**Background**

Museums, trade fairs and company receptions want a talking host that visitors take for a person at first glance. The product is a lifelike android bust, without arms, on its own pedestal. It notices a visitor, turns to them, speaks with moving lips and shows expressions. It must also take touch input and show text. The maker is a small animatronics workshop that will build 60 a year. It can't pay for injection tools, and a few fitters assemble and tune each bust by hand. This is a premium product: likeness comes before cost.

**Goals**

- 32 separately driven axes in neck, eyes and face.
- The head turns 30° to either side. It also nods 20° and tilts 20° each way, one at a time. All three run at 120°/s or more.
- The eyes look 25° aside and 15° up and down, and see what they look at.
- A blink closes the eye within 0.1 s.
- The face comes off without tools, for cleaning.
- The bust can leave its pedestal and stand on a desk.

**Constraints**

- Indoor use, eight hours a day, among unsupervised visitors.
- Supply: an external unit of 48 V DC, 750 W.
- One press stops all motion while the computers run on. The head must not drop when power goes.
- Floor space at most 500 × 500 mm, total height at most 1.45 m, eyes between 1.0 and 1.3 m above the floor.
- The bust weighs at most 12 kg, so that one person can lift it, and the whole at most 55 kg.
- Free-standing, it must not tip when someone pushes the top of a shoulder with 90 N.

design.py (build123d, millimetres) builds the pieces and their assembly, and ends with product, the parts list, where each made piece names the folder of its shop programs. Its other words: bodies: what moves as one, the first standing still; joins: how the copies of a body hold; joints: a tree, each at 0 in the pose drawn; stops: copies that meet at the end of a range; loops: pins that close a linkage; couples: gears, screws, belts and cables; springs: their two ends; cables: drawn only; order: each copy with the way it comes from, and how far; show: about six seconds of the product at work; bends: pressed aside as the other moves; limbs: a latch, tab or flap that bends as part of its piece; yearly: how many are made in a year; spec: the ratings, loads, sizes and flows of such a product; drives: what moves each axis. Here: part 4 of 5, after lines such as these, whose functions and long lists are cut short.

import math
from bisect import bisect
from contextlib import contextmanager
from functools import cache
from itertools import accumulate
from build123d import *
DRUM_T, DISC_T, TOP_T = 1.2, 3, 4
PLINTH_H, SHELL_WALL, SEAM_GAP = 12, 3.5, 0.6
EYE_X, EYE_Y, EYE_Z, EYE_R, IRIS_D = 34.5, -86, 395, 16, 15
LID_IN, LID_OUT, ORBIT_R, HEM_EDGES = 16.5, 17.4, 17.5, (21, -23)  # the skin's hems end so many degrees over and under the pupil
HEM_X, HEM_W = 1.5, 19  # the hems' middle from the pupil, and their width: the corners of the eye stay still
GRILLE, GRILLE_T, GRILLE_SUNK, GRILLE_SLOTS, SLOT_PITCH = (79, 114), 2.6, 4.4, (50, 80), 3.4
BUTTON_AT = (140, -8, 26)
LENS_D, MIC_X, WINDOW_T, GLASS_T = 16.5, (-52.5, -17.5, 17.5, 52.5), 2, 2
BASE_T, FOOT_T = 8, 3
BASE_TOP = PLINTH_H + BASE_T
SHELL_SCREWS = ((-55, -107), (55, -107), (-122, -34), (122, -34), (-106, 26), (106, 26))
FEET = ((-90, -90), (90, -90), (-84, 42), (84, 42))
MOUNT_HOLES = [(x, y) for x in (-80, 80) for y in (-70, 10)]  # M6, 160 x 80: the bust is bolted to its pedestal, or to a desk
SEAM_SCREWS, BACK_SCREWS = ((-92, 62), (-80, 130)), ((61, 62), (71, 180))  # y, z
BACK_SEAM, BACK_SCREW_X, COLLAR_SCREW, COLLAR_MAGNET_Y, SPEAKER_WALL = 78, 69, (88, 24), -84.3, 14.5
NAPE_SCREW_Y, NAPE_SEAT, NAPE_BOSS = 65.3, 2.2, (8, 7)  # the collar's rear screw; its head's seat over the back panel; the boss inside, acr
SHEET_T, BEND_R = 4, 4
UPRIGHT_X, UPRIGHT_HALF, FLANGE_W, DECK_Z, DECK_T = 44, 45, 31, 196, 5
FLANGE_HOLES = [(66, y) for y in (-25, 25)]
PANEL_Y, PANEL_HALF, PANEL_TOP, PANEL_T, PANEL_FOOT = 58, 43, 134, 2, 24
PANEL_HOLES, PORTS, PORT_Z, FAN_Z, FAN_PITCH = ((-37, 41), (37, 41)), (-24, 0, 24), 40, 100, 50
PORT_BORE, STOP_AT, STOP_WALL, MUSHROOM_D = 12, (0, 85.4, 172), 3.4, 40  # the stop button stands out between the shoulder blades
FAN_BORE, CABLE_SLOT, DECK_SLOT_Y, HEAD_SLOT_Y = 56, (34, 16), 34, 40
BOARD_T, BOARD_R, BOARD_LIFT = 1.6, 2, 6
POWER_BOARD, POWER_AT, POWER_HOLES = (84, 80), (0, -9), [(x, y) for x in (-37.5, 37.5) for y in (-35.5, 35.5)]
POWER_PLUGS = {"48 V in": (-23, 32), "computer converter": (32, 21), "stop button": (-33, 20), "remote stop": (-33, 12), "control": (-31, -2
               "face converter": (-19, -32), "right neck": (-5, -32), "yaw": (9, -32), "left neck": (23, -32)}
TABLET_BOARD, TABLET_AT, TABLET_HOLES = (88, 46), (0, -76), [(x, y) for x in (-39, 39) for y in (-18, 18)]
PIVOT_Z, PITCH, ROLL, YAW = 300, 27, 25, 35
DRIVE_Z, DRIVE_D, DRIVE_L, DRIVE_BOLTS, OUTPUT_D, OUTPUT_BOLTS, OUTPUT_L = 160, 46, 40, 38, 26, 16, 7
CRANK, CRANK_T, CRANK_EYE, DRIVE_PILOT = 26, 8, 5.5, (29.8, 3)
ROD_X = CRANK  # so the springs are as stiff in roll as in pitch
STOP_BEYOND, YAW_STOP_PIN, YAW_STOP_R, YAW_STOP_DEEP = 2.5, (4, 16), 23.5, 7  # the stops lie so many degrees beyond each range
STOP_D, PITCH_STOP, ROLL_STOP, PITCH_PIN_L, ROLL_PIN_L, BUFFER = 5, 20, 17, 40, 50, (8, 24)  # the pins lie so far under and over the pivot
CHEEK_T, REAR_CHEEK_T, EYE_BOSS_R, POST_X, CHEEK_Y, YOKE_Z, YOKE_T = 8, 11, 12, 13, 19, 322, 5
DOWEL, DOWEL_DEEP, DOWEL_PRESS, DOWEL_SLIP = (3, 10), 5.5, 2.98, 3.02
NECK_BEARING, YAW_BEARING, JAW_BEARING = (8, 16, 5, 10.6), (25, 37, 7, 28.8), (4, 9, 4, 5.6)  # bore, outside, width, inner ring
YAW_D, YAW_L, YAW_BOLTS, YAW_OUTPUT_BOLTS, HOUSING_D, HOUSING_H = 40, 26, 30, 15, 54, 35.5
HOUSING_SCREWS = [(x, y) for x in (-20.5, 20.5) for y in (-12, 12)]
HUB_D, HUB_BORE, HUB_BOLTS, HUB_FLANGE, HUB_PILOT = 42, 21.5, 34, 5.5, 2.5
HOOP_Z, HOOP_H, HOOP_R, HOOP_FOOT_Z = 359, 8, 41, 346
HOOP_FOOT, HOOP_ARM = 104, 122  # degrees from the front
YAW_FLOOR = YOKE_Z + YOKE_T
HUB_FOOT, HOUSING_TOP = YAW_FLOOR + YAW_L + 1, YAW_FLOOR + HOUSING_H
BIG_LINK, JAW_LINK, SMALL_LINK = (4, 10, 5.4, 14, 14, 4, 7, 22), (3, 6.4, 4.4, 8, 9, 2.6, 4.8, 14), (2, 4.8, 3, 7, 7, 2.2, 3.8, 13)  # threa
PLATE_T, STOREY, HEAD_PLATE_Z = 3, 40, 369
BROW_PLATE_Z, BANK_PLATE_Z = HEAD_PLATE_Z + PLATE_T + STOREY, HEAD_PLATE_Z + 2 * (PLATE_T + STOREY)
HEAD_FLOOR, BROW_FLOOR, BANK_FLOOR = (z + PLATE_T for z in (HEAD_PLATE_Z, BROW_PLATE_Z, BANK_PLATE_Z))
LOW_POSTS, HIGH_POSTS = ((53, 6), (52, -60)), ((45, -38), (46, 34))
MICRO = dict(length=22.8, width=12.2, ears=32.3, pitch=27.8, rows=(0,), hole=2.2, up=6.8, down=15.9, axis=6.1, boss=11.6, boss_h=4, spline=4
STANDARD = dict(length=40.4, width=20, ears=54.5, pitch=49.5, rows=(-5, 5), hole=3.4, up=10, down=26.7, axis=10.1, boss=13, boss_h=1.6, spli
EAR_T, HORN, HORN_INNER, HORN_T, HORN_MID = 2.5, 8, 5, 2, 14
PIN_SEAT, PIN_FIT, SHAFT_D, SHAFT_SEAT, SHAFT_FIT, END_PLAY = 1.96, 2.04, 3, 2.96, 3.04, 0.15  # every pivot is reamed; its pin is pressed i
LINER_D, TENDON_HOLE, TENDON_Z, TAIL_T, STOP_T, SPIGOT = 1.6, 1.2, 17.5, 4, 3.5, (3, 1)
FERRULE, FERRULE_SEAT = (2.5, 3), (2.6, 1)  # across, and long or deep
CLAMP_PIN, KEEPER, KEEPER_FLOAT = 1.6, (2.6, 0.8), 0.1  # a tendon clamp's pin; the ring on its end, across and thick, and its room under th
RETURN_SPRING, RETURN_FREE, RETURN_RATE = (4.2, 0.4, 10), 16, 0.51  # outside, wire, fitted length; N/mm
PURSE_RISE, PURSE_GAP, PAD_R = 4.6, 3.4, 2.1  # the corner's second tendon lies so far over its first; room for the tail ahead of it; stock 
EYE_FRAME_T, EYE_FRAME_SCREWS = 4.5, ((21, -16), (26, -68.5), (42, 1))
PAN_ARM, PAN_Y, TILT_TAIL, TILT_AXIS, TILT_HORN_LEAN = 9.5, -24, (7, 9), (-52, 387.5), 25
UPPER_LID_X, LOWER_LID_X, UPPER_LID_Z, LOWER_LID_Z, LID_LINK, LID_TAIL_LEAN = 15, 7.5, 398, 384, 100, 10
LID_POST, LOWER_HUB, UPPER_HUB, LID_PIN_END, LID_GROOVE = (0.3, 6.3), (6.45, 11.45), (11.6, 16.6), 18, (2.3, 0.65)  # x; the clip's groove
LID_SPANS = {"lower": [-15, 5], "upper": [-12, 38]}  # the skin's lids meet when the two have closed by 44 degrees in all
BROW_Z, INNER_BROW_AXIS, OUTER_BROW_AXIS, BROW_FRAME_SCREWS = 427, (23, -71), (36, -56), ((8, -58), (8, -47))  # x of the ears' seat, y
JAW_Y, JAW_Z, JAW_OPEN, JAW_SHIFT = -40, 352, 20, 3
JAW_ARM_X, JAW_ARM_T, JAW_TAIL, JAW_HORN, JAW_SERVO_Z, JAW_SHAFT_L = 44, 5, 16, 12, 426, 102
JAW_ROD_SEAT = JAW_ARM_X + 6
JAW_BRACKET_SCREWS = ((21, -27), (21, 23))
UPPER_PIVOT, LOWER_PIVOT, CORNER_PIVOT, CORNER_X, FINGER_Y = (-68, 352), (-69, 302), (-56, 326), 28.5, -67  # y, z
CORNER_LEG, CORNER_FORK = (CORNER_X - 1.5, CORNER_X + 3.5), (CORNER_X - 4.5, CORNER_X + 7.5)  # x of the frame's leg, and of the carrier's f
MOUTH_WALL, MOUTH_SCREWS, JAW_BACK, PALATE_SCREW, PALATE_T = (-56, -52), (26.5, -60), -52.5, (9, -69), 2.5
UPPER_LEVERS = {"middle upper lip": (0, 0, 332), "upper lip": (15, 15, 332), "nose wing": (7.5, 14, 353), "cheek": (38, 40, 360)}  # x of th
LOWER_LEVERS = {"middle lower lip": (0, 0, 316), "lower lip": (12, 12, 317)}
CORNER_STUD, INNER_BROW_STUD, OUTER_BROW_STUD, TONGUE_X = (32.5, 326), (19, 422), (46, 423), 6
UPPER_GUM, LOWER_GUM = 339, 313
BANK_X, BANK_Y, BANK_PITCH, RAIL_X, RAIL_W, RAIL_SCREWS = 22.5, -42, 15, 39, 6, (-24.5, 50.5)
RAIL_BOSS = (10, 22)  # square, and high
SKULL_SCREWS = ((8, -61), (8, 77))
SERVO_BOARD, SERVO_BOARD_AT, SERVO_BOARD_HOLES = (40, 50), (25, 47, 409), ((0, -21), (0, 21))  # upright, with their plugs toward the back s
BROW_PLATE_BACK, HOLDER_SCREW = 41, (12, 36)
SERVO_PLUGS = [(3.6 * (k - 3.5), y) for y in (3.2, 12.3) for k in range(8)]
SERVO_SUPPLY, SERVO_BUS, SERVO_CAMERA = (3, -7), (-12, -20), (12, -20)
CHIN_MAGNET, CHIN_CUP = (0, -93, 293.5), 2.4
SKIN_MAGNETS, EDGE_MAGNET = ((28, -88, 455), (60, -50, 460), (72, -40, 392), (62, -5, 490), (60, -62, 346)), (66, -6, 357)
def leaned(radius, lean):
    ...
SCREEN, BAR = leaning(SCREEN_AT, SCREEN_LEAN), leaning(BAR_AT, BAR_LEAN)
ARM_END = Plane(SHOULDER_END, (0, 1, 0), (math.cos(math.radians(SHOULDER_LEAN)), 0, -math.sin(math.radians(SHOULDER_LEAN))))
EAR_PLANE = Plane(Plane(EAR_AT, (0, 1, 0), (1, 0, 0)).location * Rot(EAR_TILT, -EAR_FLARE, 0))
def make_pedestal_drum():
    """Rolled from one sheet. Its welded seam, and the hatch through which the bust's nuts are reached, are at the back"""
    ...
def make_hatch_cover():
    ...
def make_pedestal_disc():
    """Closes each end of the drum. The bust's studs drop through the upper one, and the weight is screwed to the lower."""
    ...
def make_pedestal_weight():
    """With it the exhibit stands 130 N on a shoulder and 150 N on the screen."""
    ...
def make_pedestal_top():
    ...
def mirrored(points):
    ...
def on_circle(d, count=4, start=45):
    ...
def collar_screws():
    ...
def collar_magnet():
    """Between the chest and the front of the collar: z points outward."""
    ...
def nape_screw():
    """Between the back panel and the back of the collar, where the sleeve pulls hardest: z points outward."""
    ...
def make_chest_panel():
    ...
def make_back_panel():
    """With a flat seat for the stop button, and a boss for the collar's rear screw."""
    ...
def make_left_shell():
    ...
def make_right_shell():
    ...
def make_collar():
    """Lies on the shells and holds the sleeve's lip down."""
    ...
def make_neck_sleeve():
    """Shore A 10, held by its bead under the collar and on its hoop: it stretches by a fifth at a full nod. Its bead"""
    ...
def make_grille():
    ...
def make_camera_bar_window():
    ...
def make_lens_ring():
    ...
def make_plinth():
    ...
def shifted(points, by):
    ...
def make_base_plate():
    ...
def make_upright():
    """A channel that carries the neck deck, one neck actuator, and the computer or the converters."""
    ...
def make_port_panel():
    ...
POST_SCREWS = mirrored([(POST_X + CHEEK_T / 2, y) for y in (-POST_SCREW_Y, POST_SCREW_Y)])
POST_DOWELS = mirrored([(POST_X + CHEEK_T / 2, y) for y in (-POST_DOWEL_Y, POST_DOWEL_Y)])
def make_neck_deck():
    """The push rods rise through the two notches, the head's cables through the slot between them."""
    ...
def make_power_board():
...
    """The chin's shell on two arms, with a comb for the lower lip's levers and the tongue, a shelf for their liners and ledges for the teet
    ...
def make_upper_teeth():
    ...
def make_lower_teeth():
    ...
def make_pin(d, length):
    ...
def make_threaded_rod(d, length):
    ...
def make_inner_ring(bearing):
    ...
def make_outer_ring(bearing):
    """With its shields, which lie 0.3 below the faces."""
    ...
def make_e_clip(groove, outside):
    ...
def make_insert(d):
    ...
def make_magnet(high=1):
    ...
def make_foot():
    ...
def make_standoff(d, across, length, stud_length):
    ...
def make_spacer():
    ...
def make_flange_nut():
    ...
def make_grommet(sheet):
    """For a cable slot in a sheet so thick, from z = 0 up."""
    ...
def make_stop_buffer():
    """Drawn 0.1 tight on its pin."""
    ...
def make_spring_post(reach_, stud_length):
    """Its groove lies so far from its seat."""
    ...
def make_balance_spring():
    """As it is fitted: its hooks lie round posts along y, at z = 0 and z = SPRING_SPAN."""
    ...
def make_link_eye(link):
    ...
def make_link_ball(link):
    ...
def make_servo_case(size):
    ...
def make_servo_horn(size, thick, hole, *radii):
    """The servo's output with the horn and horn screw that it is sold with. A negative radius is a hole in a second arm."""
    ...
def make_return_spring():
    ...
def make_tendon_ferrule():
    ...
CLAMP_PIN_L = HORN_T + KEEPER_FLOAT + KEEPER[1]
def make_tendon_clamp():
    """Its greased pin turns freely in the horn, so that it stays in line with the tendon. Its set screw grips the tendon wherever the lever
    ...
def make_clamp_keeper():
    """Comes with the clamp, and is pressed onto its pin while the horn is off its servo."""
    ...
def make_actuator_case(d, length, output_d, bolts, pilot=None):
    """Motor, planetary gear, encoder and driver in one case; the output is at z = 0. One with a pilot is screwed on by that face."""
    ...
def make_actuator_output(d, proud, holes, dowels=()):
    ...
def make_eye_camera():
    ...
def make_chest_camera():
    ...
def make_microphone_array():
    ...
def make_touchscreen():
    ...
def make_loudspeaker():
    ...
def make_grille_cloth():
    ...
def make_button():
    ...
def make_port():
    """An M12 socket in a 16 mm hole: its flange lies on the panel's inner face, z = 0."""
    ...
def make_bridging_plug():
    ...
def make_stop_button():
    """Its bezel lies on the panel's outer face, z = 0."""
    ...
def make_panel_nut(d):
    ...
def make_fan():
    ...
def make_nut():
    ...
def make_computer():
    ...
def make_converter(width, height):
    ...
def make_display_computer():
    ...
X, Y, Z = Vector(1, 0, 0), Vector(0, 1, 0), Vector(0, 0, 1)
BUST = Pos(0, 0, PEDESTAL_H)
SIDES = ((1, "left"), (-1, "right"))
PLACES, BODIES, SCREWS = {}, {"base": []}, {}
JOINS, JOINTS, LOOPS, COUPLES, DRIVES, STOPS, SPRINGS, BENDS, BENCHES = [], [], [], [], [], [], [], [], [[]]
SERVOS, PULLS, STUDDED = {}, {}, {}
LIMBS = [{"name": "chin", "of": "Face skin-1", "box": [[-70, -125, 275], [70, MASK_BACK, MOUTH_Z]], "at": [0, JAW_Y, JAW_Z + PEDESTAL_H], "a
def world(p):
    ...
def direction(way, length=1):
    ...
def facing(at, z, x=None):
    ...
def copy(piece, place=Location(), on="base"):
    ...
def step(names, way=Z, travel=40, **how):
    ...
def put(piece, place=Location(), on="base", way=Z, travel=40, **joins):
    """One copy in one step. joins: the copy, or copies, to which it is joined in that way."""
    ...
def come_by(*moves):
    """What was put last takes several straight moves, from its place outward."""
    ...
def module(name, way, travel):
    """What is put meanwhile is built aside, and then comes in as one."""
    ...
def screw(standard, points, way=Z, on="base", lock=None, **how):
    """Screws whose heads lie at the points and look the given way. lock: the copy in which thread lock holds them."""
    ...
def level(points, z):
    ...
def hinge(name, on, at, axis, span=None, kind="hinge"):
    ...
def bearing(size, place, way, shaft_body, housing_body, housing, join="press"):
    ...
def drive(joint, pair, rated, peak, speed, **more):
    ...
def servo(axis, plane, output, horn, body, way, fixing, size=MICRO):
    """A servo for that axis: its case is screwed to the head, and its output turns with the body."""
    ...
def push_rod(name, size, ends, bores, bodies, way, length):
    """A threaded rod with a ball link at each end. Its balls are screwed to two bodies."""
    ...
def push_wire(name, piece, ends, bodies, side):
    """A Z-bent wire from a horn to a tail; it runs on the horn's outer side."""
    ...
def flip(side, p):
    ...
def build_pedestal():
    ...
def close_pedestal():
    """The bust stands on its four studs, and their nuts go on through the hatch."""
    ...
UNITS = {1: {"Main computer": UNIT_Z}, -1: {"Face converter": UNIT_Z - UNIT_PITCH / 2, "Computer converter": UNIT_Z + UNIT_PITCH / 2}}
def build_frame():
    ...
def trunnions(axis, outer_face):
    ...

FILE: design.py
def stop_pin(piece, length, at, axis, body, plates):
    """Goes through one plate and its buffer into the other, and so keeps their bearings in line."""
    buffer = put("Stop buffer", facing(at, axis), body, axis.cross(Z), 40)
    put(piece, facing(at - axis * length / 2, axis), body, -axis, length + 5, glue=plates, press=buffer)  # retaining compound


def build_neck(motors):
    pivot, seat = Z * PIVOT_Z, CHEEK_T - NECK_BEARING[2]
    with module("neck", -Y, 120):
        put("Neck deck", Pos(0, 0, DECK_Z))
        put("Deck grommet", Pos(0, DECK_SLOT_Y, DECK_Z), travel=10)
        posts = []
        for side, hand in SIDES:
            place = facing(X * side * POST_X + pivot, X * side, Y * side)
            with module(f"{hand} post", Z, 20):
                posts.append(post := put("Neck post", place))
                bearing("688", place * Pos(0, 0, seat), X * side, "neck pitch", "base", post)
                for x, y in (p for p in POST_DOWELS if p[0] * side > 0):
                    put("Dowel 3x10", Pos(x, y, DECK_Z + DECK_T + DOWEL_DEEP - DOWEL[1]), way=-Z, travel=10, press=post)
        stop_pin("Stop pin", PITCH_PIN_L, pivot - Z * PITCH_STOP, X, "base", posts)
        screw("ISO4762 M4x12", level(POST_SCREWS, DECK_Z), -Z)
    screw("ISO7380 M4x10", level(mirrored(FLANGE_HOLES), DECK_Z + DECK_T))
    with module("yoke", Z, 50):
        put("Yoke plate", Pos(0, 0, YOKE_Z), "neck roll")
        cheeks = []
        for side, piece in ((1, "Rear cheek"), (-1, "Front cheek")):
            place = facing(Y * side * CHEEK_Y + pivot, Y * side, X * -side)
            cheeks.append(cheek := put(piece, place, "neck roll", -Z))
            bearing("688", place * Pos(0, 0, seat), Y * side, "neck pitch", "neck roll", cheek)
        stop_pin("Roll stop pin", ROLL_PIN_L, pivot + Z * ROLL_STOP, Y, "neck roll", cheeks)
        screw("ISO10642 M3x12", level(CHEEK_SCREWS, YAW_FLOOR), Z, "neck roll")
        yaw = copy("Yaw actuator case", Pos(0, 0, YAW_FLOOR + YAW_L), "neck roll"), copy("Yaw actuator output", Pos(0, 0, YAW_FLOOR + YAW_L), "head")
        step(list(yaw))
        with module("yaw bearing", Z, 40):  # pressed together aside, so that no press bears on the actuator
            housing = put("Yaw housing", Pos(0, 0, YAW_FLOOR), "neck roll")
            put("Yaw stop pin", Pos(0, YAW_STOP_R, HOUSING_TOP - YAW_STOP_DEEP), "neck roll", travel=12, glue=housing)
            inner = bearing("6805", Pos(0, 0, HOUSING_TOP - YAW_BEARING[2]), Z, "head", "neck roll", housing)
            put("Yaw hub", Pos(0, 0, HUB_FOOT), "head", press=inner)
        screw("ISO7380 M3x12", level(HOUSING_SCREWS, YOKE_Z), -Z, "neck roll", housing)
        screw("ISO7380 M3x10", level(on_circle(YAW_BOLTS), YOKE_Z), -Z, "neck roll", yaw[0])
        screw("ISO4762 M3x10", level(on_circle(YAW_OUTPUT_BOLTS, start=0), HUB_FOOT + HUB_FLOOR), Z, "head", yaw[1])  # last, where the bearing has put the hub
        put("Sleeve hoop", on="neck roll", way=Y)
        for way in (around(HOOP_FOOT), around(-HOOP_FOOT)):
            screw("ISO7380 M3x8", [way * (HOUSING_D / 2 + 3) + Z * HOOP_FOOT_Z], way, "neck roll", housing)
        put("Neck cross", Pos(pivot), "neck pitch", -Z)
        trunnions(Y, CHEEK_Y + CHEEK_T)
    # The head lifts off with its yoke, sleeve and collar once its plugs are drawn and these four screws are out, all from the side.
    trunnions(X, POST_X + CHEEK_T)
    for side in (1, -1):
        screw("ISO7380 M4x20", [(side * (ROD_X + BIG_LINK[3] / 2), CRANK, PIVOT_Z)], X * side, "neck roll", cheeks[0])
    # Each axis has its whole range. Where pitch and roll add up, a crank meets its pin before the chin can reach the collar.
    hinge("neck pitch", "base", pivot, X, [-PITCH, PITCH])
    hinge("neck roll", "neck pitch", pivot, Y, [-ROLL, ROLL])
    JOINTS.append({"name": "neck yaw", "type": "hinge", "on": "neck roll", "moves": "head", "at": world(pivot), "axis": [0, 0, 1], "range": [-YAW, YAW]})
    drive("neck pitch", motors[0], 3.2, 8, 150, **{"with": "neck roll"})  # both actuators together, 1 : 1
    drive("neck roll", motors[1], 3.2, 8, 150, **{"with": "neck pitch"})  # one against the other
    drive("neck yaw", yaw, 1, 2.5, 180)


def build_shells():
    with module("torso", Z, 380):
        with module("chest", -Y, 40):
            chest = put("Chest panel")
            catch = put("Magnet", collar_magnet().location * Pos(0, 0, -1), way=collar_magnet().z_dir, travel=8, glue=chest)
            put("Touchscreen", SCREEN.location, way=SCREEN.z_dir, travel=25, glue=chest)  # foam tape
            window = put("Camera bar window", BAR.location * Pos(0, 0, -WINDOW_T), way=BAR.z_dir, travel=15, glue=chest)
            put("Lens ring", BAR.location * Pos(0, 0, -WINDOW_T), way=BAR.z_dir, travel=15, glue=[window, chest])
            put("Microphone array", BAR.location * Pos(0, 0, -8), way=-BAR.z_dir, travel=20)
            screw("TAPPING 2x6.5", [BAR.from_local_coords((x, 0, -8 - BOARD_T)) for x in (-42, 42)], -BAR.z_dir)
            put("Chest camera", BAR.location * Pos(0, 0, -8 - BOARD_T), way=-BAR.z_dir, travel=20)
            screw("TAPPING 2x13", [BAR.from_local_coords((x, 0, -14.6 - BOARD_T)) for x in (-11, 11)], -BAR.z_dir)
        shells = []
        for side, hand in SIDES:
            end = Plane(flip(side, ARM_END.origin), Y * side, flip(side, ARM_END.z_dir))
            with module(f"{hand} shoulder", X * side, 110):
                shells.append(shell := put(f"{hand.title()} shell"))
                put("Loudspeaker", end.location * Pos(0, 0, -SPEAKER_WALL - 1.2), way=-end.z_dir, travel=100)
                screw("TAPPING 2.9x8", [end.from_local_coords((u, v, -SPEAKER_WALL - 1.2)) for u in (-21, 21) for v in (-21, 21)], -end.z_dir, path=[direction(-end.z_dir, 100)])
            screw("TAPPING 2.9x13", [(side * 101, y, z) for y, z in SEAM_SCREWS], X * -side)
            with module(f"{hand} grille", end.z_dir, 15):
                grille = put("Grille", end.location * Pos(0, 0, -GRILLE_T - GRILLE_SUNK), glue=shell)
                put("Grille cloth", end.location * Pos(0, 0, -GRILLE_T - GRILLE_SUNK), way=-end.z_dir, travel=10, glue=grille)
        put("Power button", facing(Vector(BUTTON_AT) - X, X), way=X, travel=25)
        put("Panel nut M8", facing(Vector(BUTTON_AT) - X * 6, -X, Y), way=-X, travel=14)
        for x, y in SHELL_SCREWS:
            put("Insert M4", facing((x, y, BASE_TOP), -Z), way=-Z, travel=15, press=chest if y < -100 else shells[x < 0])
    plinth = put("Plinth", way=-Z)
    screw("ISO4762 M4x16", level(SHELL_SCREWS, PLINTH_H - 3), -Z)
    for x, y in FEET:
        put("Foot", Pos(x, y, FOOT_T), way=-Z, travel=10, glue=plinth)
    with module("back", Y, 80):
        put("Back panel")
        put("Stop button", facing(STOP_AT, Y), way=Y, travel=35)
        put("Panel nut M16", facing(Vector(STOP_AT) - Y * STOP_WALL, -Y, X), way=-Y, travel=30)
    screw("TAPPING 2.9x9.5", mirrored([(BACK_SCREW_X, y + 3, z) for y, z in BACK_SCREWS]), Y)
    put("Neck sleeve", travel=170)  # its top edge is then bonded to the hoop with silicone adhesive: 800 mm2 for the 20 N of a full nod
    with module("collar", Z, 180):  # it lifts after three screws, and then the back panel comes off with the head in place
        collar = put("Collar")
        put("Magnet", collar_magnet().location, way=-collar_magnet().z_dir, travel=8, glue=collar, magnet=catch)
    screw("TAPPING 2.9x9.5", collar_screws())
    screw("TAPPING 2.9x8", [nape_screw().offset(NAPE_SEAT).origin], nape_screw().z_dir)


def return_spring(tendon, on):
    return put("Return spring", tendon.offset(TAIL_T / 2).location, on, -tendon.z_dir, 20)


def ferrule(tendon, body, lever):
    """Crimped on the tendon's end. A drop of adhesive keeps it in its seat while the tendon is threaded and set."""
    put("Tendon ferrule", facing(tendon.offset(FERRULE_SEAT[1] - TAIL_T / 2).origin, -tendon.z_dir), body, -tendon.z_dir, 6, glue=lever)


def tendon_axis(axis, on, at, way, span, *tendons):
    """Each tendon: the body that holds its liner's end, its place, how far along it the liner ends, and the body that holds its ferrule."""
    slides, first = axis == "jaw shift", tendons[0][1]
    hinge(axis, on, at, way, span, "slide" if slides else "hinge")
    PULLS[axis] = tendons, 1 if slides else Vector(way).cross(first.origin - Vector(at)).dot(first.z_dir)


def pulled(axis, on, at, way, span, tendon, spring):
    """An axis that rests at one end of its range. A tendon from the banks pulls it away, and its spring and the skin take it back."""
    tendon_axis(axis, on, at, way, span, (on, tendon, LINER_SEAT + STOP_T, axis))
    ferrule(tendon, axis, BODIES[axis][0])
    SPRINGS.append({"copy": spring, "from": [on, world(tendon.offset(LINER_SEAT).origin)], "to": [axis, world(tendon.offset(TAIL_T / 2).origin)]})


def lever_pair(name):
    return [(0, name)] if name.startswith("middle") else [(side, f"{hand} {name}") for side, hand in SIDES]


def build_mouth():
    spans = {"middle upper lip": [-12, 1], "upper lip": [-12, 1], "nose wing": [-6, 1], "cheek": [-16, 2], "middle lower lip": [-1, 12], "lower lip": [-1, 13]}
    piece_of = lambda axis: {"nose wing": axis.split()[0].title() + " nose lever", "cheek": axis.split()[0].title() + " cheek lever"}.get(name, name.capitalize() + " lever")
    under_shelf, far = [[0, 0, -1.5], [0, -5, 0], [0, 0, 30]], LINER_SEAT + STOP_T
    with module("mouth", Z, 110):
        put("Head plate", Pos(0, 0, HEAD_PLATE_Z), "head")
        put("Head grommet", Pos(0, HEAD_SLOT_Y, HEAD_PLATE_Z), "head", travel=10)
        frame = put("Mouth frame", on="head", way=-Z)
        screw("ISO7380 M3x8", level(mirrored([MOUTH_SCREWS]), HEAD_PLATE_Z - 5), -Z, "head")
        put("Upper teeth", on="head", way=-Z)
        screw("TAPPING 2.9x8", level(mirrored([PALATE_SCREW]), UPPER_GUM - PALATE_T), -Z, "head")
        for name, (hub_x, x, z) in UPPER_LEVERS.items():
            for side, axis in lever_pair(name):
                spring = return_spring(tendon := upper_tendon(side * hub_x), "head")
                STUDDED[side * x, z] = put(piece_of(axis), Pos(-2 * hub_x * (name == "upper lip" and side < 0), 0, 0), axis, -Y, 30)
                pulled(axis, "head", (side * hub_x, *UPPER_PIVOT), X, spans[name], tendon, spring)
        put("Upper lever shaft", facing((-UPPER_COMB, *UPPER_PIVOT), X), "head", X, 95, press=frame)
        # The mouth's corners and the jaw's shift work both ways from the middle. Each has two tendons, one from each arm of its servo's horn, and no spring.
        for side, hand in SIDES:
            lift, draw, (y, z) = f"{hand} corner lift", f"{hand} corner draw", CORNER_PIVOT
            lifting, drooping, drawing, pursing = (tendon if side > 0 else other_side(tendon) for tendon in (LIFT_TENDON, DROOP_TENDON, DRAW_TENDON, PURSE_TENDON))
            with module(f"{hand} corner", -Z, 25):
                carrier = put(f"{hand.title()} corner carrier", on=lift)
                STUDDED[side * CORNER_STUD[0], CORNER_STUD[1]] = put(f"{hand.title()} corner finger", on=draw, way=X * side, travel=18)
                put("Pin 2x9", Pos(side * CORNER_X, FINGER_Y, z - 4.5), lift, -Z, 15, press=carrier)
                for tendon, body in ((lifting, lift), (drooping, lift), (drawing, draw), (pursing, lift)):
                    ferrule(tendon, body, BODIES[body][0])
            put("Pin 2x12", facing((side * CORNER_FORK[0], y, z), X * side), "head", X * -side, 14, press=frame)
            tendon_axis(lift, "head", (side * CORNER_X, y, z), X, [-11, 11], ("head", lifting, far, lift), ("head", drooping, far, lift))
            tendon_axis(draw, lift, (side * CORNER_X, FINGER_Y, z), Z * side, [-14, 16], (lift, drawing, far, draw), (draw, pursing, PURSE_GAP + 1.5 * TAIL_T - 1, lift))
        slider, shifts = put("Jaw slider", on="jaw shift", way=Y, travel=20), (SHIFT_TENDON, other_side(SHIFT_TENDON))
        for tendon in shifts:
            ferrule(tendon, "jaw shift", slider)
            come_by(direction(-tendon.z_dir, 1.5), [0, 0, -8])
        tendon_axis("jaw shift", "head", (0, JAW_Y, JAW_Z), X, [-JAW_SHIFT, JAW_SHIFT], *(("head", tendon, far, "jaw shift") for tendon in shifts))
        STOPS.extend({"joint": "jaw shift", "at": end, "between": [slider, frame]} for end in (-JAW_SHIFT, JAW_SHIFT))
        with module("jaw", -Z, 60):
            jaw, chin = put("Jaw", on="jaw"), magnet_plane(CHIN_MAGNET)
            put("Magnet", chin.location * Pos(0, 0, -CHIN_CUP - 1), "jaw", chin.z_dir, 8, glue=jaw)
            for side in (1, -1):
                bearing("684", facing((side * (CLIP_X - JAW_BEARING[2]), JAW_Y, JAW_Z), X * side), X * side, "jaw shift", "jaw", jaw, "glue")
            insert = put("Insert M3", facing((JAW_ROD_SEAT, JAW_Y + JAW_TAIL, JAW_Z), X), "jaw", X, 10, press=jaw)
            for name, (hub_x, x, z) in LOWER_LEVERS.items():
                for side, axis in lever_pair(name):
                    spring = return_spring(tendon := lower_tendon(side * hub_x), "jaw")
                    STUDDED[side * x, z] = put(piece_of(axis), Pos(-2 * hub_x * (side < 0), 0, 0), axis)
                    come_by(*under_shelf)
                    pulled(axis, "jaw", (side * hub_x, *LOWER_PIVOT), X, spans[name], tendon, spring)
            spring = return_spring(tendon := lower_tendon(TONGUE_X), "jaw")
            put("Tongue", on="tongue")
            come_by(*under_shelf)
            pulled("tongue", "jaw", (TONGUE_X, *LOWER_PIVOT), X, [-20, 0], tendon, spring)
            put("Lower lever shaft", facing((-LOWER_COMB, *LOWER_PIVOT), X), "jaw", X, 70, press=jaw)
            put("Lower teeth", on="jaw", travel=20, glue=jaw)
        put("Jaw shaft", facing((0, JAW_Y, JAW_Z), X), "jaw shift", X, 110, press=slider)
        for side in (1, -1):
            put("E-clip", facing((side * (CLIP_X + 0.02), JAW_Y, JAW_Z), X * side, Z), "jaw shift", -Z, 8)
    hinge("jaw", "jaw shift", (0, JAW_Y, JAW_Z), X, [0, JAW_OPEN])
    screw("ISO7380 M4x8", level(on_circle(HUB_BOLTS), HEAD_FLOOR), Z, "head", "Yaw hub-1")
    return insert


def build_eye(side, hand):
    centre, out = Vector(side * EYE_X, EYE_Y, EYE_Z), X * side
    tilt, pan = f"{hand} eye tilt", f"{hand} eye pan"
    with module(f"{hand} eye", Z, 60):
        frame = put(f"{hand.title()} eye frame", on="head")
        cross = put("Eye cross", Pos(centre), tilt, -Y, 20)
        put("Pin 2x9", facing(centre - X * 4.5, X), "head", out, 15, press=frame)
        with module(f"{hand} eyeball", -Y, 30):
            eyeball = put(f"{hand.title()} eyeball", Pos(centre), pan)
            put("Eye camera", facing(centre, -Y), pan, -Y, 20, glue=eyeball)
            put("Iris", Pos(centre), pan, -Y, 10, glue=eyeball)
        for way in (Z, -Z):
            put("Pin 2x8", facing(centre + way * 7.5, way), tilt, way, 10, press=cross)  # pushed on inward, it frees the eyeball
        motor = servo(pan, pan_servo(side), "Pan servo horn", out, f"{pan} horn", Z, "TAPPING 2x6.5")
        ends = [Vector(side * (EYE_X + PAN_ARM), y, EYE_Z) for y in (PAN_Y, EYE_Y)]
        push_rod(f"{pan} rod", "M2", ends, Z, (f"{pan} horn", pan), Y, 50)
        for end, fixing, body, lock in zip(ends, ("ISO7045 M2x10", "TAPPING 2x12"), (f"{pan} horn", pan), (motor[1], None)):
            screw(fixing, [end + Z * SMALL_LINK[3] / 2], Z, body, lock)
        hinge(f"{pan} horn", "head", pan_servo(side).origin, Z)
        hinge(tilt, "head", centre, X, [-20, 20])
        hinge(pan, tilt, centre, Z, [-30, 30])
        drive(pan, motor, 0.06, 0.18, 400)
        drive(tilt, servo(tilt, tilt_servo(side), "Micro servo horn", Vector(0, *leaned(1, TILT_HORN_LEAN)), f"{tilt} horn", Z, "TAPPING 2x6.5"), 0.08, 0.24, 400)
        hinge(f"{tilt} horn", "head", tilt_servo(side).origin, X)
        push_wire(f"{tilt} link", "Tilt link", [flip(side, TILT_HORN_AT), flip(side, TILT_TAIL_AT)], (f"{tilt} horn", tilt), -side)
        lids = (("lower", LOWER_LID_X, LOWER_LID_Z, -Y - Z), ("upper", UPPER_LID_X, UPPER_LID_Z, Z - Y))
        for which, x, z, way in lids:
            put(f"{hand.title()} {which} lid", Pos(centre), f"{hand} {which} lid", way, 25)
        put("Lid pin", facing((0, EYE_Y, EYE_Z), out), "head", -out, 20, press=frame)
        put("Lid clip", facing((side * (UPPER_HUB[1] + 0.07), EYE_Y, EYE_Z), out, -Y), "head", Y, 8)
        for which, x, z, way in lids:
            lid, plane, crank = f"{hand} {which} lid", lid_servo(x, z, side), Vector(0, *leaned(HORN, LID_TAIL_LEAN))
            drive(lid, servo(lid, plane, "Micro servo horn", lid_horn(z), f"{lid} horn", Z, "TAPPING 2x6.5"), 0.06, 0.18, 500)
            hinge(lid, "head", centre, X, LID_SPANS[which])
            hinge(f"{lid} horn", "head", plane.origin, X)
            push_wire(f"{lid} link", "Lid link", [plane.from_local_coords((0, 0, HORN_MID)) + lid_horn(z), Vector(side * x, EYE_Y, EYE_Z) + crank], (f"{lid} horn", lid), side)
    screw("ISO7380 M3x8", [(side * x, y, HEAD_FLOOR + EYE_FRAME_T) for x, y in EYE_FRAME_SCREWS], Z, "head")


def build_brow_deck(insert):
    step([copy("Head standoff", Pos(x, y, HEAD_FLOOR), "head") for x, y in mirrored(LOW_POSTS)], Z, 45)
    put("Brow plate", Pos(0, 0, BROW_PLATE_Z), "head")
    screw("ISO7380 M3x8", level(mirrored(LOW_POSTS), BROW_FLOOR), Z, "head")
    for side, hand in SIDES:
        with module(f"{hand} brow", Z, 50):
            put(f"{hand.title()} brow frame", on="head")
            for outer, which in enumerate(("inner", "outer")):
                brow, plane = f"{hand} {which} brow", brow_servo(outer, side)
                drive(brow, motor := servo(brow, plane, "Pan servo horn", -Y, brow, Y if outer else -Y, "TAPPING 2x6.5"), 0.06, 0.18, 400)
                x, z = OUTER_BROW_STUD if outer else INNER_BROW_STUD
                STUDDED[side * x, z] = put(f"{hand.title()} {which} brow lever", on=brow, way=plane.z_dir, travel=10)
                screw("ISO7045 M2x6", [plane.from_local_coords((0, 0, BROW_HUB[1])) - Y * PAN_ARM], plane.z_dir, brow, motor[1])
                hinge(brow, "head", plane.origin, X, [-9, 9])
        screw("ISO7380 M3x8", [(side * x, y, BROW_FLOOR + 5) for x, y in BROW_FRAME_SCREWS], Z, "head")
    put("Jaw bracket", on="head")
    screw("ISO7380 M3x8", level(JAW_BRACKET_SCREWS, BROW_FLOOR + 5), Z, "head")
    drive("jaw", motor := servo("jaw", JAW_SERVO, "Jaw servo horn", -Y, "jaw horn", Z, "TAPPING 2.9x9.5", STANDARD), 0.44, 1.33, 200)
    hinge("jaw horn", "head", JAW_SERVO.origin, X)
    ends = [Vector(JAW_ROD_SEAT + JAW_LINK[3] / 2, JAW_Y + JAW_TAIL, z) for z in (JAW_SERVO_Z, JAW_Z)]
    push_rod("jaw rod", "M3", ends, X, ("jaw horn", "jaw"), X, 60)
    for end, fixing, body, lock in zip(ends, ("ISO7380 M3x12", "ISO7380 M3x14"), ("jaw horn", "jaw"), (motor[1], insert)):
        screw(fixing, [end + X * JAW_LINK[3] / 2], X, body, lock)
    put("Board holder", on="head", travel=50)
    screw("ISO7380 M3x8", level(mirrored([HOLDER_SCREW]), BROW_FLOOR + 5), Z, "head")
    for plane in SERVO_BOARDS.values():
        put("Servo board", plane.location, "head", Y, 20)
        screw("TAPPING 2.9x6.5", [plane.from_local_coords((*at, BOARD_T)) for at in SERVO_BOARD_HOLES], Y, "head")


BANK_AXES = {1: ("left cheek", "left upper lip", "left nose wing", "jaw shift", "left corner lift", "left corner draw", "left lower lip", "tongue"),
             -1: ("right cheek", "right upper lip", "right nose wing", "middle upper lip", "right corner lift", "right corner draw", "right lower lip", "middle lower lip")}
SERVO_SPEED, LINER_SHARE = 560, 0.65  # degrees a second; what PTFE passes on through the 400 degrees of the longest liner's bends

TENDON_PULL = [1000 * torque / HORN_INNER * LINER_SHARE - RETURN_RATE * (RETURN_FREE - RETURN_SPRING[2]) for torque in (0.06, 0.18)]  # N at the lever, rated and peak, less 3 N for the spring or for the drag of the other tendon


def build_banks():
    step([copy("Head standoff", Pos(x, y, BROW_FLOOR), "head") for x, y in mirrored(HIGH_POSTS)], Z, 45)
    with module("banks", Z, 50):
        put("Bank plate", Pos(0, 0, BANK_PLATE_Z), "head")
        for side, axes in BANK_AXES.items():
            for k, axis in enumerate(axes):
                plane, horn = bank_servo(k, side), f"{axis} horn"
                motor = servo(axis, plane, "Bank servo horn", -Y, horn, Z, "ISO7045 M2x6")
                hinge(horn, "head", plane.origin, Z)
                tendons, arm = PULLS[axis]  # mm of tendon for a radian of the lever, or for a mm of the slide
                for way in (-Y, Y)[:len(tendons)]:
                    seat = plane.origin + way * HORN_INNER + Z * MICRO["top"]
                    clamp = put("Tendon clamp", Pos(seat), horn, travel=8)
                    put("Clamp keeper", Pos(seat - Z * CLAMP_PIN_L), horn, press=clamp)
                    come_by(direction(-Z, KEEPER[1] + KEEPER_FLOAT), [side * 12, 0, 0], [0, 0, 20])
                turn, lever, speed = (math.degrees(1), 1, math.radians(1)) if axis == "jaw shift" else (1, abs(arm) / 1000, 1 / abs(arm))
                COUPLES.append({"follows": horn, "drive": axis, "ratio": round(-side * turn * arm / HORN_INNER, 2), "cable": True})
                drive(axis, motor, *(round(pull * lever, 3) for pull in TENDON_PULL), round(SERVO_SPEED * HORN_INNER * speed))
            put("Liner rail", Pos(side * (RAIL_X), BANK_Y - HORN_INNER + 3.5 * BANK_PITCH, BANK_FLOOR), "head")
            screw("ISO7380 M3x25", [(side * (RAIL_X), y, BANK_FLOOR + RAIL_BOSS[1]) for y in RAIL_SCREWS], Z, "head")
    screw("ISO7380 M3x8", level(mirrored(HIGH_POSTS), BANK_FLOOR), Z, "head")


def key_lids():
    """Each strip is laid in its shell's keyholes with silicone adhesive on its outer face, and bonds when the skin is laid over it."""
    for side, hand in SIDES:
        for which, span in LID_SPANS.items():
            centre, up = Vector(side * EYE_X, EYE_Y, EYE_Z), 1 if which == "upper" else -1
            place = Pos(centre) * strip_place(up > 0)
            knob = Plane(place * knob_plane(0).location)
            strip = put("Lid strip", place, "head", knob.z_dir, 8, glue="Face skin-1")
            corners = [centre + Vector(side * HEM_X + way * (HEM_W / 2 + 0.5), y, up * z) for way, y, z in ((-1, -24, 1), (1, -8, 13))]
            LIMBS.append({"name": f"{hand} {which} lid skin", "of": "Face skin-1", "box": [[end(v) for v in zip(*corners)] for end in (min, max)], "at": world(centre), "axis": [1, 0, 0], "range": span,
                          "with": [strip, *[f"{hand.title()} lashes-1"] * (up > 0)]})
            LOOPS.append({"between": [f"{hand} {which} lid", LIMBS[-1]["name"]], "at": world(knob.offset((LID_IN + LID_OUT) / 2).origin), "axis": direction(knob.z_dir)})


def build_face():
    key_lids()
    with module("face shell", -Y, 130):
        shell = put("Face shell", on="head")
        magnets = [put("Magnet", plane.location * Pos(0, 0, -1), "head", plane.z_dir, 8, glue=shell) for plane in magnet_planes()]
    with module("back shell", Y, 110):
        back = put("Back shell", on="head")
        for plane in magnet_planes([EDGE_MAGNET]):  # the skin's magnet is laid on its mate, and bonds when the skin's edge is stretched over it
            mate = put("Magnet", plane.location * Pos(0, 0, -1), "head", plane.z_dir, 8, glue=back)
            put("Magnet", plane.location, "head", plane.z_dir, 8, glue="Face skin-1", magnet=mate)
    screw("ISO7380 M3x8", level(mirrored(SKULL_SCREWS), BANK_FLOOR + 5), Z, "head")
    with module("face", -Y, 140):
        skin = put("Face skin", on="head")
        for plane, magnet in zip(magnet_planes(), magnets):
            put("Magnet", plane.location, "head", -plane.z_dir, 8, glue=skin, magnet=magnet)  # silicone adhesive, here and below
        chin = magnet_plane(CHIN_MAGNET)
        put("Chin magnet", chin.location * Pos(0, 0, -2), "head", -chin.z_dir, 8, glue=skin)  # drops into a slot in the jaw, which takes the chin along and lets the jaw shift
        LOOPS.append({"type": "slot", "between": ["jaw", "chin"], "at": world(chin.offset(-1).origin), "axis": direction(chin.z_dir), "along": [1, 0, 0]})
        for (x, z), lever in STUDDED.items():
            socket = put("Skin socket", stud_place(x, z), next(body for body, names in BODIES.items() if lever in names), Y, 8, snap=lever)
            if "upper lip" in lever.lower():  # it is lifted outward; the other sockets mainly draw the skin along its face
                BENDS.append([skin, socket])
        for side, hand in SIDES:
            put(f"{hand.title()} ear", facing(flip(side, EAR_PLANE.origin), flip(side, EAR_PLANE.z_dir), flip(side, EAR_PLANE.x_dir) * side), "head", X * side, 30, glue=skin)
            put(f"{hand.title()} eyebrow", on="head", way=-Y, travel=10, sew=skin)
            put(f"{hand.title()} lashes", on="head", way=-Y, travel=10, sew=skin)
    put("Wig", on="head", way=Z + Y * 0.5, travel=190, glue=back)  # wig tape; in front its cap stretches over the skin


build_pedestal()
with module("bust", Z, 30):
    NECK_MOTORS = build_frame()
    build_neck(NECK_MOTORS)
    build_shells()
    JAW_INSERT = build_mouth()
    for hand in SIDES:
        build_eye(*hand)
    build_brow_deck(JAW_INSERT)
    build_banks()
    build_face()
    for x, y in MOUNT_HOLES:  # left off where the bust stands on a desk
        put("Mounting spacer", Pos(x, y, -TOP_T), way=-Z, travel=20, glue="Base plate-1")  # thread lock
close_pedestal()


# ================================================================ wires and cables
CABLES, PLUGS_FREE = [], {side: list(SERVO_PLUGS) for side in (1, -1)}
POWER, HEAVY = (3.2, "red rubber"), (4, "red rubber")  # two PTFE cores of 0.6 mm2, or of 1.5 mm2
DATA, LEAD, LINER = (2.4, "black rubber"), (1.2, "#c8641e plastic"), (LINER_D, "stainless steel")  # a screened lead; a flat one of three cores; a tendon in its liner


def cable(kind, *route, bend=7):
    """A cable along corners, which are rounded to so many diameters. A body's name in the route carries the corners that follow it."""
    (d, finish), bodies, corners = kind, [], []
    for item in route:
        if isinstance(item, str):
            body = item
        else:
            bodies.append(body)
            corners.append(Vector(item))
    legs = [b - a for a, b in zip(corners, corners[1:])]
    ways = [leg.normalized() for leg in legs]
    turns = [0, *(math.tan(math.radians(a.get_angle(b)) / 2) for a, b in zip(ways, ways[1:])), 0]
    through = [(bodies[0], corners[0], ways[0])]
    for k in range(1, len(legs)):
        back = turns[k] * min(bend * d, *(legs[j].length / max(turns[j] + turns[j + 1], 1e-6) for j in (k - 1, k)))
        through += [(bodies[k], corners[k] - ways[k - 1] * back, ways[k - 1]), (bodies[k], corners[k] + ways[k] * back, ways[k])]
    through.append((bodies[-1], corners[-1], ways[-1]))
    through = [spot for spot, after in zip(through, through[1:]) if (after[1] - spot[1]).length > 0.3] + through[-1:]
    CABLES.append({"d": d, "finish": finish, "through": [[body, world(p), direction(way)] for body, p, way in through]})


def wire_liners():
    """Each tendon runs from its clamp through the rail, down inside the temple, in under the head plate and through its stop to its ferrule.

    It is a 0.6 steel strand in a PTFE-lined coil, which its own pull holds against the shoulders at both ends. One cable for both
    """
    under = HEAD_PLATE_Z - 3.5
    for side, axes in BANK_AXES.items():
        for k, axis, second, (on, tendon, far, anchor) in ((k, axis, *item) for k, axis in enumerate(axes) for item in enumerate(PULLS[axis][0])):
            end, stop, y, z = tendon.offset(FERRULE_SEAT[1] - TAIL_T / 2 - FERRULE[1]).origin, tendon.offset(far).origin, BANK_Y + k * BANK_PITCH + (2 * second - 1) * HORN_INNER, BANK_FLOOR + TENDON_Z
            x, lane = 62 + 1.8 * (k % 2) + 3.6 * second, -48 + 2 * k + second
            down = [flip(side, p) for p in ((53, y, z), (x, y + (lane - y) / 4, z - 28), (x - 1, lane, under - 2 * second))]
            if on == "jaw":
                last = [(side * 37, -33, under - 2), (side * (12 + k), -34, 338), on, stop + Z * 8]
            elif "draw" in axis:
                last = [(side * (39 + 2 * second), -35 + 2 * second, under - 2 * second), (stop.X + side * second, -31 - 2 * second, 346 - 3 * second), on, stop + Y * 12]
            elif "lift" in axis:
                last = [(stop.X, stop.Y - 2, under - 2), stop + Z * 6] if second else [(side * 33, -35, under), (stop.X, -28, stop.Z)]
            elif "shift" in axis:
                last = [(20, -44, under - 4), (-33, -46.5, under - 3.5), (-33, stop.Y, stop.Z)] if second else [(34, lane, under - 1), stop + X * 7]
            else:
                last = [(stop.X, max(lane + 4, -42), stop.Z)]
            cable(LINER, f"{axis} horn", (side * (BANK_X - 4), y, z), "head", *down, *last, stop, anchor, end)


def on_servo_board(side, at, high):
    return SERVO_BOARDS[side].from_local_coords((*at, BOARD_T + high))


def servo_lead(side, *route):
    """Over the top edge of that side's board, and down to the nearest free header."""
    last, over = Vector(route[-1]), SERVO_BOARD_AT[2] + SERVO_BOARD[1] / 2 + 4
    at = min(PLUGS_FREE[side], key=lambda p: abs(on_servo_board(side, p, 0).X - last.X))
    PLUGS_FREE[side].remove(at)
    pins, plug = on_servo_board(side, at, 8.6), on_servo_board(side, at, 21)
    cable(LEAD, "head", *route, *([(last.X, BROW_PLATE_BACK, over)] if last.Y < BROW_PLATE_BACK - 8 else []), (plug.X, plug.Y + 4 * (last.Y > 56), over), plug, pins, bend=4)


def servo_leads():
    foot = lambda axis, along: SERVOS[axis][0].from_local_coords((along, 0, -SERVOS[axis][1]["down"]))
    tail = lambda axis, deep: SERVOS[axis][0].from_local_coords((MICRO["axis"] - MICRO["length"], 0, -deep))
    for side, hand in SIDES:
        for k, axis in list(enumerate(BANK_AXES[side]))[::-1]:
            start = foot(axis, 3 - 2 * k)
            servo_lead(side, start, start - Z * 4)
        for k, which in enumerate(("inner", "outer")):
            start = tail(f"{hand} {which} brow", (12, 5)[k])
            servo_lead(side, start, start + Z * 8.5, (start.X, -44, start.Z + 8.5), (side * (36 - 2 * k), 24, start.Z + 8.5), (side * (36 - 2 * k), 34, 438))
        rise = lambda x: [(side * x, 24, BROW_PLATE_Z - 4.5), (side * x, 24, 438)]
        start = tail(f"{hand} eye pan", -4.5)
        servo_lead(side, start, start + Y * 5, (start.X, start.Y + 5, BROW_PLATE_Z - 4.5), (side * 30, 27, BROW_PLATE_Z - 4.5), *rise(8))
        start = foot(f"{hand} eye tilt", -12)
        servo_lead(side, start, (side * 0.7, start.Y, start.Z), (side * 0.7, 24, start.Z), rise(0.7)[1])
        for k, which in enumerate(("upper", "lower")):
            start = tail(f"{hand} {which} lid", 14)
            servo_lead(side, start, (start.X, 38.5 + k, start.Z), (side * (6 - 2.5 * k), 38.5 + k, BROW_PLATE_Z - 5), *rise(6 - 2.5 * k))
    start = foot("jaw", -24)
    servo_lead(1, start, start - X * 4.5, (0.8, 22, 438))


def slack_bow(x, y, side):
    """Up through the deck and out to the side, with more than the 30 mm that the neck's three axes take up."""
    return [(x, y, 170), (x, y, DECK_Z + 17), *((x + side * 38, y, DECK_Z + up) for up in (22, 52)), "neck pitch", (x * 1.4, y, PIVOT_Z - 34)]


def through_neck(x, y):
    """Behind the neck's pivot and through the head plate."""
    return [*slack_bow(x, y, math.copysign(1, x)), "neck roll", (x * 1.4, y + 1, YOKE_Z), "head", (x, y, 352), (x, HEAD_SLOT_Y - 3, HEAD_FLOOR + 8.5)]


def on_power_board(name, high=11):
    return Vector(*shifted([POWER_PLUGS[name]], POWER_AT)[0], BASE_TOP + BOARD_LIFT + BOARD_T + high)


def from_board(name, z, high=11):
    plug = on_power_board(name, high)
    return [plug, (plug.X, plug.Y, z)]


def power_cables():
    socket, face, (low, high) = PANEL_Y - PANEL_T - 12, UPRIGHT_X + SHEET_T, UNITS[-1].values()
    cable(HEAVY, "base", *from_board("48 V in", 82), (6, 4, 82), (6, 4, 54), (PORTS[0] + 10, 26, PORT_Z + 6), (PORTS[0], socket - 9, PORT_Z), (PORTS[0], socket, PORT_Z))
    cable(DATA, "base", *from_board("stop button", 60, 7), (-12, 20, 100), (0, 20, STOP_AT[2]), (0, STOP_AT[1] - 28, STOP_AT[2]))
    cable(DATA, "base", *from_board("remote stop", 58, 7), (PORTS[1] + 4, 18, 58), (PORTS[1], 34, PORT_Z), (PORTS[1], socket, PORT_Z))
    cable(POWER, "base", *from_board("face converter", low), (-30, -60, low), (-face - 10, -60, low), (-face - 10, -38, low))
    cable(POWER, "base", *from_board("computer converter", 56), (8, 8, 64), (-30, -60, high - 10), (-face - 10, -60, high - 10), (-face - 10, -38, high - 10))
    for side, hand in SIDES:
        cable(POWER, "base", *from_board(f"{hand} neck", 110), (side * 30, -60, DRIVE_Z - 10), (side * 76, -60, DRIVE_Z), (side * 76, -DRIVE_D / 2, DRIVE_Z))
        plug = on_servo_board(side, SERVO_SUPPLY, 11)
        cable(HEAVY, "base", (-face - 12, 38, low + 6 * side), (-face - 12, 58, low + 6 * side), (-face - 6, 58, 150), (side * 8 - 10, 40, 148), *through_neck(side * 6, 35),
              (side * 5, 74, HEAD_FLOOR + 8.5), (plug.X, 75, plug.Z), plug, bend=4)
    lead = (-2, YAW_D / 2, YAW_FLOOR + LEAD_Z)
    cable(POWER, "base", *from_board("yaw", 120), (0, 36, 150), *slack_bow(0, 36, -1), "neck roll", (-2, 38, lead[2]), lead, bend=4)
    cable(POWER, "base", (-face - 18, -38, high + 8), (-face - 18, -70, high + 8), (face + 10, -70, high + 8), (face + 10, -46, high + 8))
    cable(POWER, "base", (-face - 18, -38, high), (-face - 18, -80, high), (-25, TABLET_AT[1] + 16, 80), (-25, TABLET_AT[1] + 16, BASE_TOP + BOARD_LIFT + 8))


def data_cables():
    face, tablet = UPRIGHT_X + SHEET_T, BASE_TOP + BOARD_LIFT + BOARD_T
    port = lambda side, x, z, out=12: [(face + x, side * 46, z), (face + x, side * (46 + out), z)]
    to_tablet = lambda x, y, z: [(x, TABLET_AT[1] + y, z), (x, TABLET_AT[1] + y, tablet)]
    cable(DATA, "base", *port(-1, 30, 124), (face + 34, -58, DRIVE_Z - 8), (face + 34, -21.6, DRIVE_Z - 8))
    cable(DATA, "base", (face + 30, DRIVE_D / 2, DRIVE_Z), (face + 30, 52, DRIVE_Z), (-face - 30, 52, DRIVE_Z), (-face - 30, DRIVE_D / 2, DRIVE_Z))
    cable(DATA, "base", *port(1, 6, 126), (40, 58, 146), (3, 32, 150), *slack_bow(3, 35, 1), "neck roll", (2, 37, YAW_FLOOR + LEAD_Z), (2, YAW_D / 2, YAW_FLOOR + LEAD_Z), bend=4)
    cable(DATA, "base", *from_board("control", 70, 7), (0, -58, 74), *port(-1, 18, 74)[::-1])
    cable(DATA, "base", *port(1, 8, 48, 8), (36, 52, 58), (PORTS[2] + 14, 28, 56), (PORTS[2], 28, PORT_Z + 8), (PORTS[2], PANEL_Y - PANEL_T - 12, PORT_Z))
    cable(DATA, "base", *port(1, 8, 80, 8), (38, 54, 90), (38, 48, 118), (30, 48, 118))
    cable(DATA, "base", *port(-1, 32, 44), (108, -58, 44), (108, BUTTON_AT[1], BUTTON_AT[2]), (BUTTON_AT[0] - 15, *BUTTON_AT[1:]))
    cable(DATA, "base", *port(-1, 8, 62, 20), (25, TABLET_AT[1] + 16, 62), (25, TABLET_AT[1] + 16, tablet + 6.4))
    cable(DATA, "base", *port(-1, 16, 124, 20), BAR.from_local_coords((8, -6, -34)), BAR.from_local_coords((8, -6, -16.2)))
    cable(DATA, "base", BAR.from_local_coords((-28, -6, -9.6)), BAR.from_local_coords((-28, -6, -26)), *to_tablet(-28, -8, 130))
    cable(DATA, "base", SCREEN.from_local_coords((22, -20, -14)), *to_tablet(22, -8, 76))
    for side, hand in SIDES:
        magnet = lambda deep: flip(side, ARM_END.from_local_coords((-10, -10, -deep)))
        cable(DATA, "base", magnet(SPEAKER_WALL + 33.2), magnet(SPEAKER_WALL + 47), (side * 112, -76, 110), *to_tablet(side * 36, -4, 80))
        start = [*port(1, 14 + 3 * side, 122, 16), (44, 62, 150)]
        plug, eye = (on_servo_board(side, at, 4.3) for at in (SERVO_BUS, SERVO_CAMERA))
        cable(DATA, "base", *start, (side * 11, 38, 150), *through_neck(side * 11, 35), (side * 2.5, 38, 406), (side * 2.5, 76, 406), (plug.X, 66, plug.Z), plug, bend=4)
        camera = [(side * 20, 26, 409), (side * 24, -20, 409), (side * 25, -66, 402), f"{hand} eye pan", (side * 25.5, EYE_Y - 7, EYE_Z + 1), (side * (EYE_X - CAMERA_D / 2), EYE_Y - 7, EYE_Z + 1)]
        cable((1.4, DATA[1]), "head", eye, eye + Y * 8, (side * 2.5, 66, 394), (side * 2.5, 35, 400), *camera)


# Rails:  48 V 15.7 A  external 750 W supply, 16 A socket, power board (15 A fuse, surge diode). At peak: 9 A for the neck, 3 A for the face, 2.2 A for the computers
#         48 V drives  two 16 A relays in series to the two neck actuators and the yaw actuator, 3 A peak each; drivers and encoders are inside them, on the main computer's CAN bus
#         6 V 30 A     the same relays, face converter, one pair and XT30 plug to each servo board: 11.8 and 9.8 A peak; 15 and 14 servos on 3 A headers, each with its own potentiometer
#         12 V 8 A     5 A fuse, computer converter, not cut by the stop button, to both computers
# Stop: the button and the remote socket lie in series with both relays' coils. The main computer closes the relays in turn, the second after the precharge, and reads both back; after a stop it waits for a reset.
# Main computer: one lead to each servo board (I2C, and USB for that eye's camera and the board's logic), chest camera (USB), fan, power button, serial socket, display computer (LAN).
# Display computer: touchscreen, microphones, loudspeakers. No brakes yet: the balance springs keep the head up, but after a stop they lift a bowed one.
wire_liners()
servo_leads()
power_cables()
data_cables()


def copies(piece, part):
    return [BUST * place * part for place in PLACES[piece]]


if __name__ == "__main__":
    assembly = Compound(children=[
        *copies("Pedestal drum", make_pedestal_drum()),  # Pedestal drum
        *copies("Pedestal disc", make_pedestal_disc()),  # Pedestal disc
        *copies("Pedestal top", make_pedestal_top()),  # Pedestal top
        *copies("Pedestal weight", make_pedestal_weight()),  # Pedestal weight
        *copies("Hatch cover", make_hatch_cover()),  # Hatch cover
        *copies("Flange nut M6", make_flange_nut()),  # Flange nut M6
        *copies("Mounting spacer", make_spacer()),  # Mounting spacer
        *copies("Base plate", make_base_plate()),  # Base plate
        *copies("Board standoff M3", make_standoff(3, 5.5, BOARD_LIFT, 6)),  # Board standoff M3
        *copies("Power board", make_power_board()),  # Power board
        *copies("Display computer", make_display_computer()),  # Display computer
        *copies("Port panel", make_port_panel()),  # Port panel
        *copies("Supply socket", make_port()),  # Supply socket
        *copies("Panel nut M16", make_panel_nut(16)),  # Panel nut M16
        *copies("Stop button", make_stop_button()),  # Stop button
        *copies("Serial socket", make_port()),  # Serial socket
        *copies("Remote stop socket", make_port()),  # Remote stop socket
        *copies("Bridging plug", make_bridging_plug()),  # Bridging plug
        *copies("Fan", make_fan()),  # Fan
        *copies("Nut M4", make_nut()),  # Nut M4
        *copies("Upright", make_upright()),  # Upright
        *copies("Main computer", make_computer()),  # Main computer
        *copies("Neck actuator case", make_actuator_case(DRIVE_D, DRIVE_L, OUTPUT_D, DRIVE_BOLTS, DRIVE_PILOT)),  # Neck actuator case
        *copies("Neck actuator output", make_actuator_output(OUTPUT_D, OUTPUT_L, CRANK_BOLTS, CRANK_DOWELS)),  # Neck actuator output
        *copies("Crank", make_crank()),  # Crank
        *copies("Threaded rod M4x120", make_threaded_rod(4, 120)),  # Threaded rod M4x120
        *copies("Ball link M4 eye", make_link_eye(BIG_LINK)),  # Ball link M4 eye
        *copies("Ball link M4 ball", make_link_ball(BIG_LINK)),  # Ball link M4 ball
        *copies("Long spring post", make_spring_post(UPRIGHT_X - ROD_X, SHEET_T - 0.3)),  # Long spring post
        *copies("Short spring post", make_spring_post(BIG_LINK[3] / 2, CRANK_T - 0.3)),  # Short spring post
        *copies("Balance spring", make_balance_spring()),  # Balance spring
        *copies("Face converter", make_converter(50, 32)),  # Face converter
        *copies("Computer converter", make_converter(44, 26)),  # Computer converter
        *copies("Neck deck", make_neck_deck()),  # Neck deck
        *copies("Deck grommet", make_grommet(DECK_T)),  # Deck grommet
        *copies("Neck post", make_neck_post()),  # Neck post
        *copies("Dowel 3x10", make_pin(*DOWEL)),  # Dowel 3x10
        *copies("Stop pin", make_pin(STOP_D, PITCH_PIN_L)),  # Stop pin
        *copies("Roll stop pin", make_pin(STOP_D, ROLL_PIN_L)),  # Roll stop pin
        *copies("Stop buffer", make_stop_buffer()),  # Stop buffer
        *copies("Bearing 688 inner ring", make_inner_ring(NECK_BEARING)),  # Bearing 688 inner ring
        *copies("Bearing 688 outer ring", make_outer_ring(NECK_BEARING)),  # Bearing 688 outer ring
        *copies("Neck cross", make_neck_cross()),  # Neck cross
        *copies("Trunnion", make_trunnion()),  # Trunnion
        *copies("Yoke plate", make_yoke_plate()),  # Yoke plate
        *copies("Rear cheek", make_rear_cheek()),  # Rear cheek
        *copies("Front cheek", make_front_cheek()),  # Front cheek
        *copies("Yaw actuator case", make_actuator_case(YAW_D, YAW_L, YAW_BEARING[0] - 1, YAW_BOLTS)),  # Yaw actuator case
        *copies("Yaw actuator output", make_actuator_output(YAW_BEARING[0] - 1, 1, on_circle(YAW_OUTPUT_BOLTS, start=0))),  # Yaw actuator output
        *copies("Yaw housing", make_yaw_housing()),  # Yaw housing
        *copies("Crank stop pin", make_pin(*YAW_STOP_PIN)),  # Crank stop pin
        *copies("Yaw stop pin", make_pin(*YAW_STOP_PIN)),  # Yaw stop pin
        *copies("Sleeve hoop", make_sleeve_hoop()),  # Sleeve hoop
        *copies("Bearing 6805 inner ring", make_inner_ring(YAW_BEARING)),  # Bearing 6805 inner ring
        *copies("Bearing 6805 outer ring", make_outer_ring(YAW_BEARING)),  # Bearing 6805 outer ring
        *copies("Yaw hub", make_yaw_hub()),  # Yaw hub
        *copies("Chest panel", make_chest_panel()),  # Chest panel
        *copies("Magnet", make_magnet()),  # Magnet
        *copies("Touchscreen", make_touchscreen()),  # Touchscreen
        *copies("Camera bar window", make_camera_bar_window()),  # Camera bar window
        *copies("Lens ring", make_lens_ring()),  # Lens ring
        *copies("Microphone array", make_microphone_array()),  # Microphone array
        *copies("Chest camera", make_chest_camera()),  # Chest camera
        *copies("Left shell", make_left_shell()),  # Left shell
        *copies("Loudspeaker", make_loudspeaker()),  # Loudspeaker
        *copies("Grille", make_grille()),  # Grille
        *copies("Grille cloth", make_grille_cloth()),  # Grille cloth
        *copies("Right shell", make_right_shell()),  # Right shell
        *copies("Power button", make_button()),  # Power button
        *copies("Panel nut M8", make_panel_nut(8)),  # Panel nut M8
        *copies("Insert M4", make_insert(4)),  # Insert M4
        *copies("Plinth", make_plinth()),  # Plinth
        *copies("Foot", make_foot()),  # Foot
        *copies("Back panel", make_back_panel()),  # Back panel
        *copies("Neck sleeve", make_neck_sleeve()),  # Neck sleeve
        *copies("Collar", make_collar()),  # Collar
        *copies("Head plate", make_head_plate()),  # Head plate
        *copies("Head grommet", make_grommet(PLATE_T)),  # Head grommet
        *copies("Mouth frame", make_mouth_frame()),  # Mouth frame
        *copies("Upper teeth", make_upper_teeth()),  # Upper teeth
        *copies("Middle upper lip lever", make_middle_upper_lip_lever()),  # Middle upper lip lever
        *copies("Upper lip lever", make_upper_lip_lever()),  # Upper lip lever
        *copies("Left nose lever", make_left_nose_lever()),  # Left nose lever
        *copies("Right nose lever", make_right_nose_lever()),  # Right nose lever
        *copies("Left cheek lever", make_left_cheek_lever()),  # Left cheek lever
        *copies("Right cheek lever", make_right_cheek_lever()),  # Right cheek lever
        *copies("Upper lever shaft", make_pin(SHAFT_D, 86)),  # Upper lever shaft
        *copies("Left corner carrier", make_left_corner_carrier()),  # Left corner carrier
        *copies("Left corner finger", make_left_corner_finger()),  # Left corner finger
        *copies("Pin 2x9", make_pin(2, 9)),  # Pin 2x9
        *copies("Pin 2x12", make_pin(2, 12)),  # Pin 2x12
        *copies("Right corner carrier", make_right_corner_carrier()),  # Right corner carrier
        *copies("Right corner finger", make_right_corner_finger()),  # Right corner finger
        *copies("Jaw slider", make_jaw_slider()),  # Jaw slider
        *copies("Jaw", make_jaw()),  # Jaw
        *copies("Bearing 684 inner ring", make_inner_ring(JAW_BEARING)),  # Bearing 684 inner ring
        *copies("Bearing 684 outer ring", make_outer_ring(JAW_BEARING)),  # Bearing 684 outer ring
        *copies("Insert M3", make_insert(3)),  # Insert M3
        *copies("Middle lower lip lever", make_middle_lower_lip_lever()),  # Middle lower lip lever
        *copies("Lower lip lever", make_lower_lip_lever()),  # Lower lip lever
        *copies("Tongue", make_tongue()),  # Tongue
        *copies("Lower lever shaft", make_pin(SHAFT_D, 34)),  # Lower lever shaft
        *copies("Lower teeth", make_lower_teeth()),  # Lower teeth
        *copies("Jaw shaft", make_jaw_shaft()),  # Jaw shaft
        *copies("E-clip", make_e_clip(CLIP_GROOVE[0], 7)),  # E-clip
        *copies("Return spring", make_return_spring()),  # Return spring
        *copies("Tendon ferrule", make_tendon_ferrule()),  # Tendon ferrule
        *copies("Tendon clamp", make_tendon_clamp()),  # Tendon clamp
        *copies("Clamp keeper", make_clamp_keeper()),  # Clamp keeper
        *copies("Left eye frame", make_left_eye_frame()),  # Left eye frame
        *copies("Eye cross", make_eye_cross()),  # Eye cross
        *copies("Left eyeball", make_left_eyeball()),  # Left eyeball
        *copies("Eye camera", make_eye_camera()),  # Eye camera
        *copies("Iris", make_iris()),  # Iris
        *copies("Pin 2x8", make_pin(2, 8)),  # Pin 2x8
        *copies("Micro servo case", make_servo_case(MICRO)),  # Micro servo case
        *copies("Pan servo horn", make_servo_horn(MICRO, 2.5, 2, PAN_ARM)),  # Pan servo horn
        *copies("Threaded rod M2x50", make_threaded_rod(2, 50)),  # Threaded rod M2x50

        *copies("Ball link M2 eye", make_link_eye(SMALL_LINK)),  # Ball link M2 eye
        *copies("Ball link M2 ball", make_link_ball(SMALL_LINK)),  # Ball link M2 ball
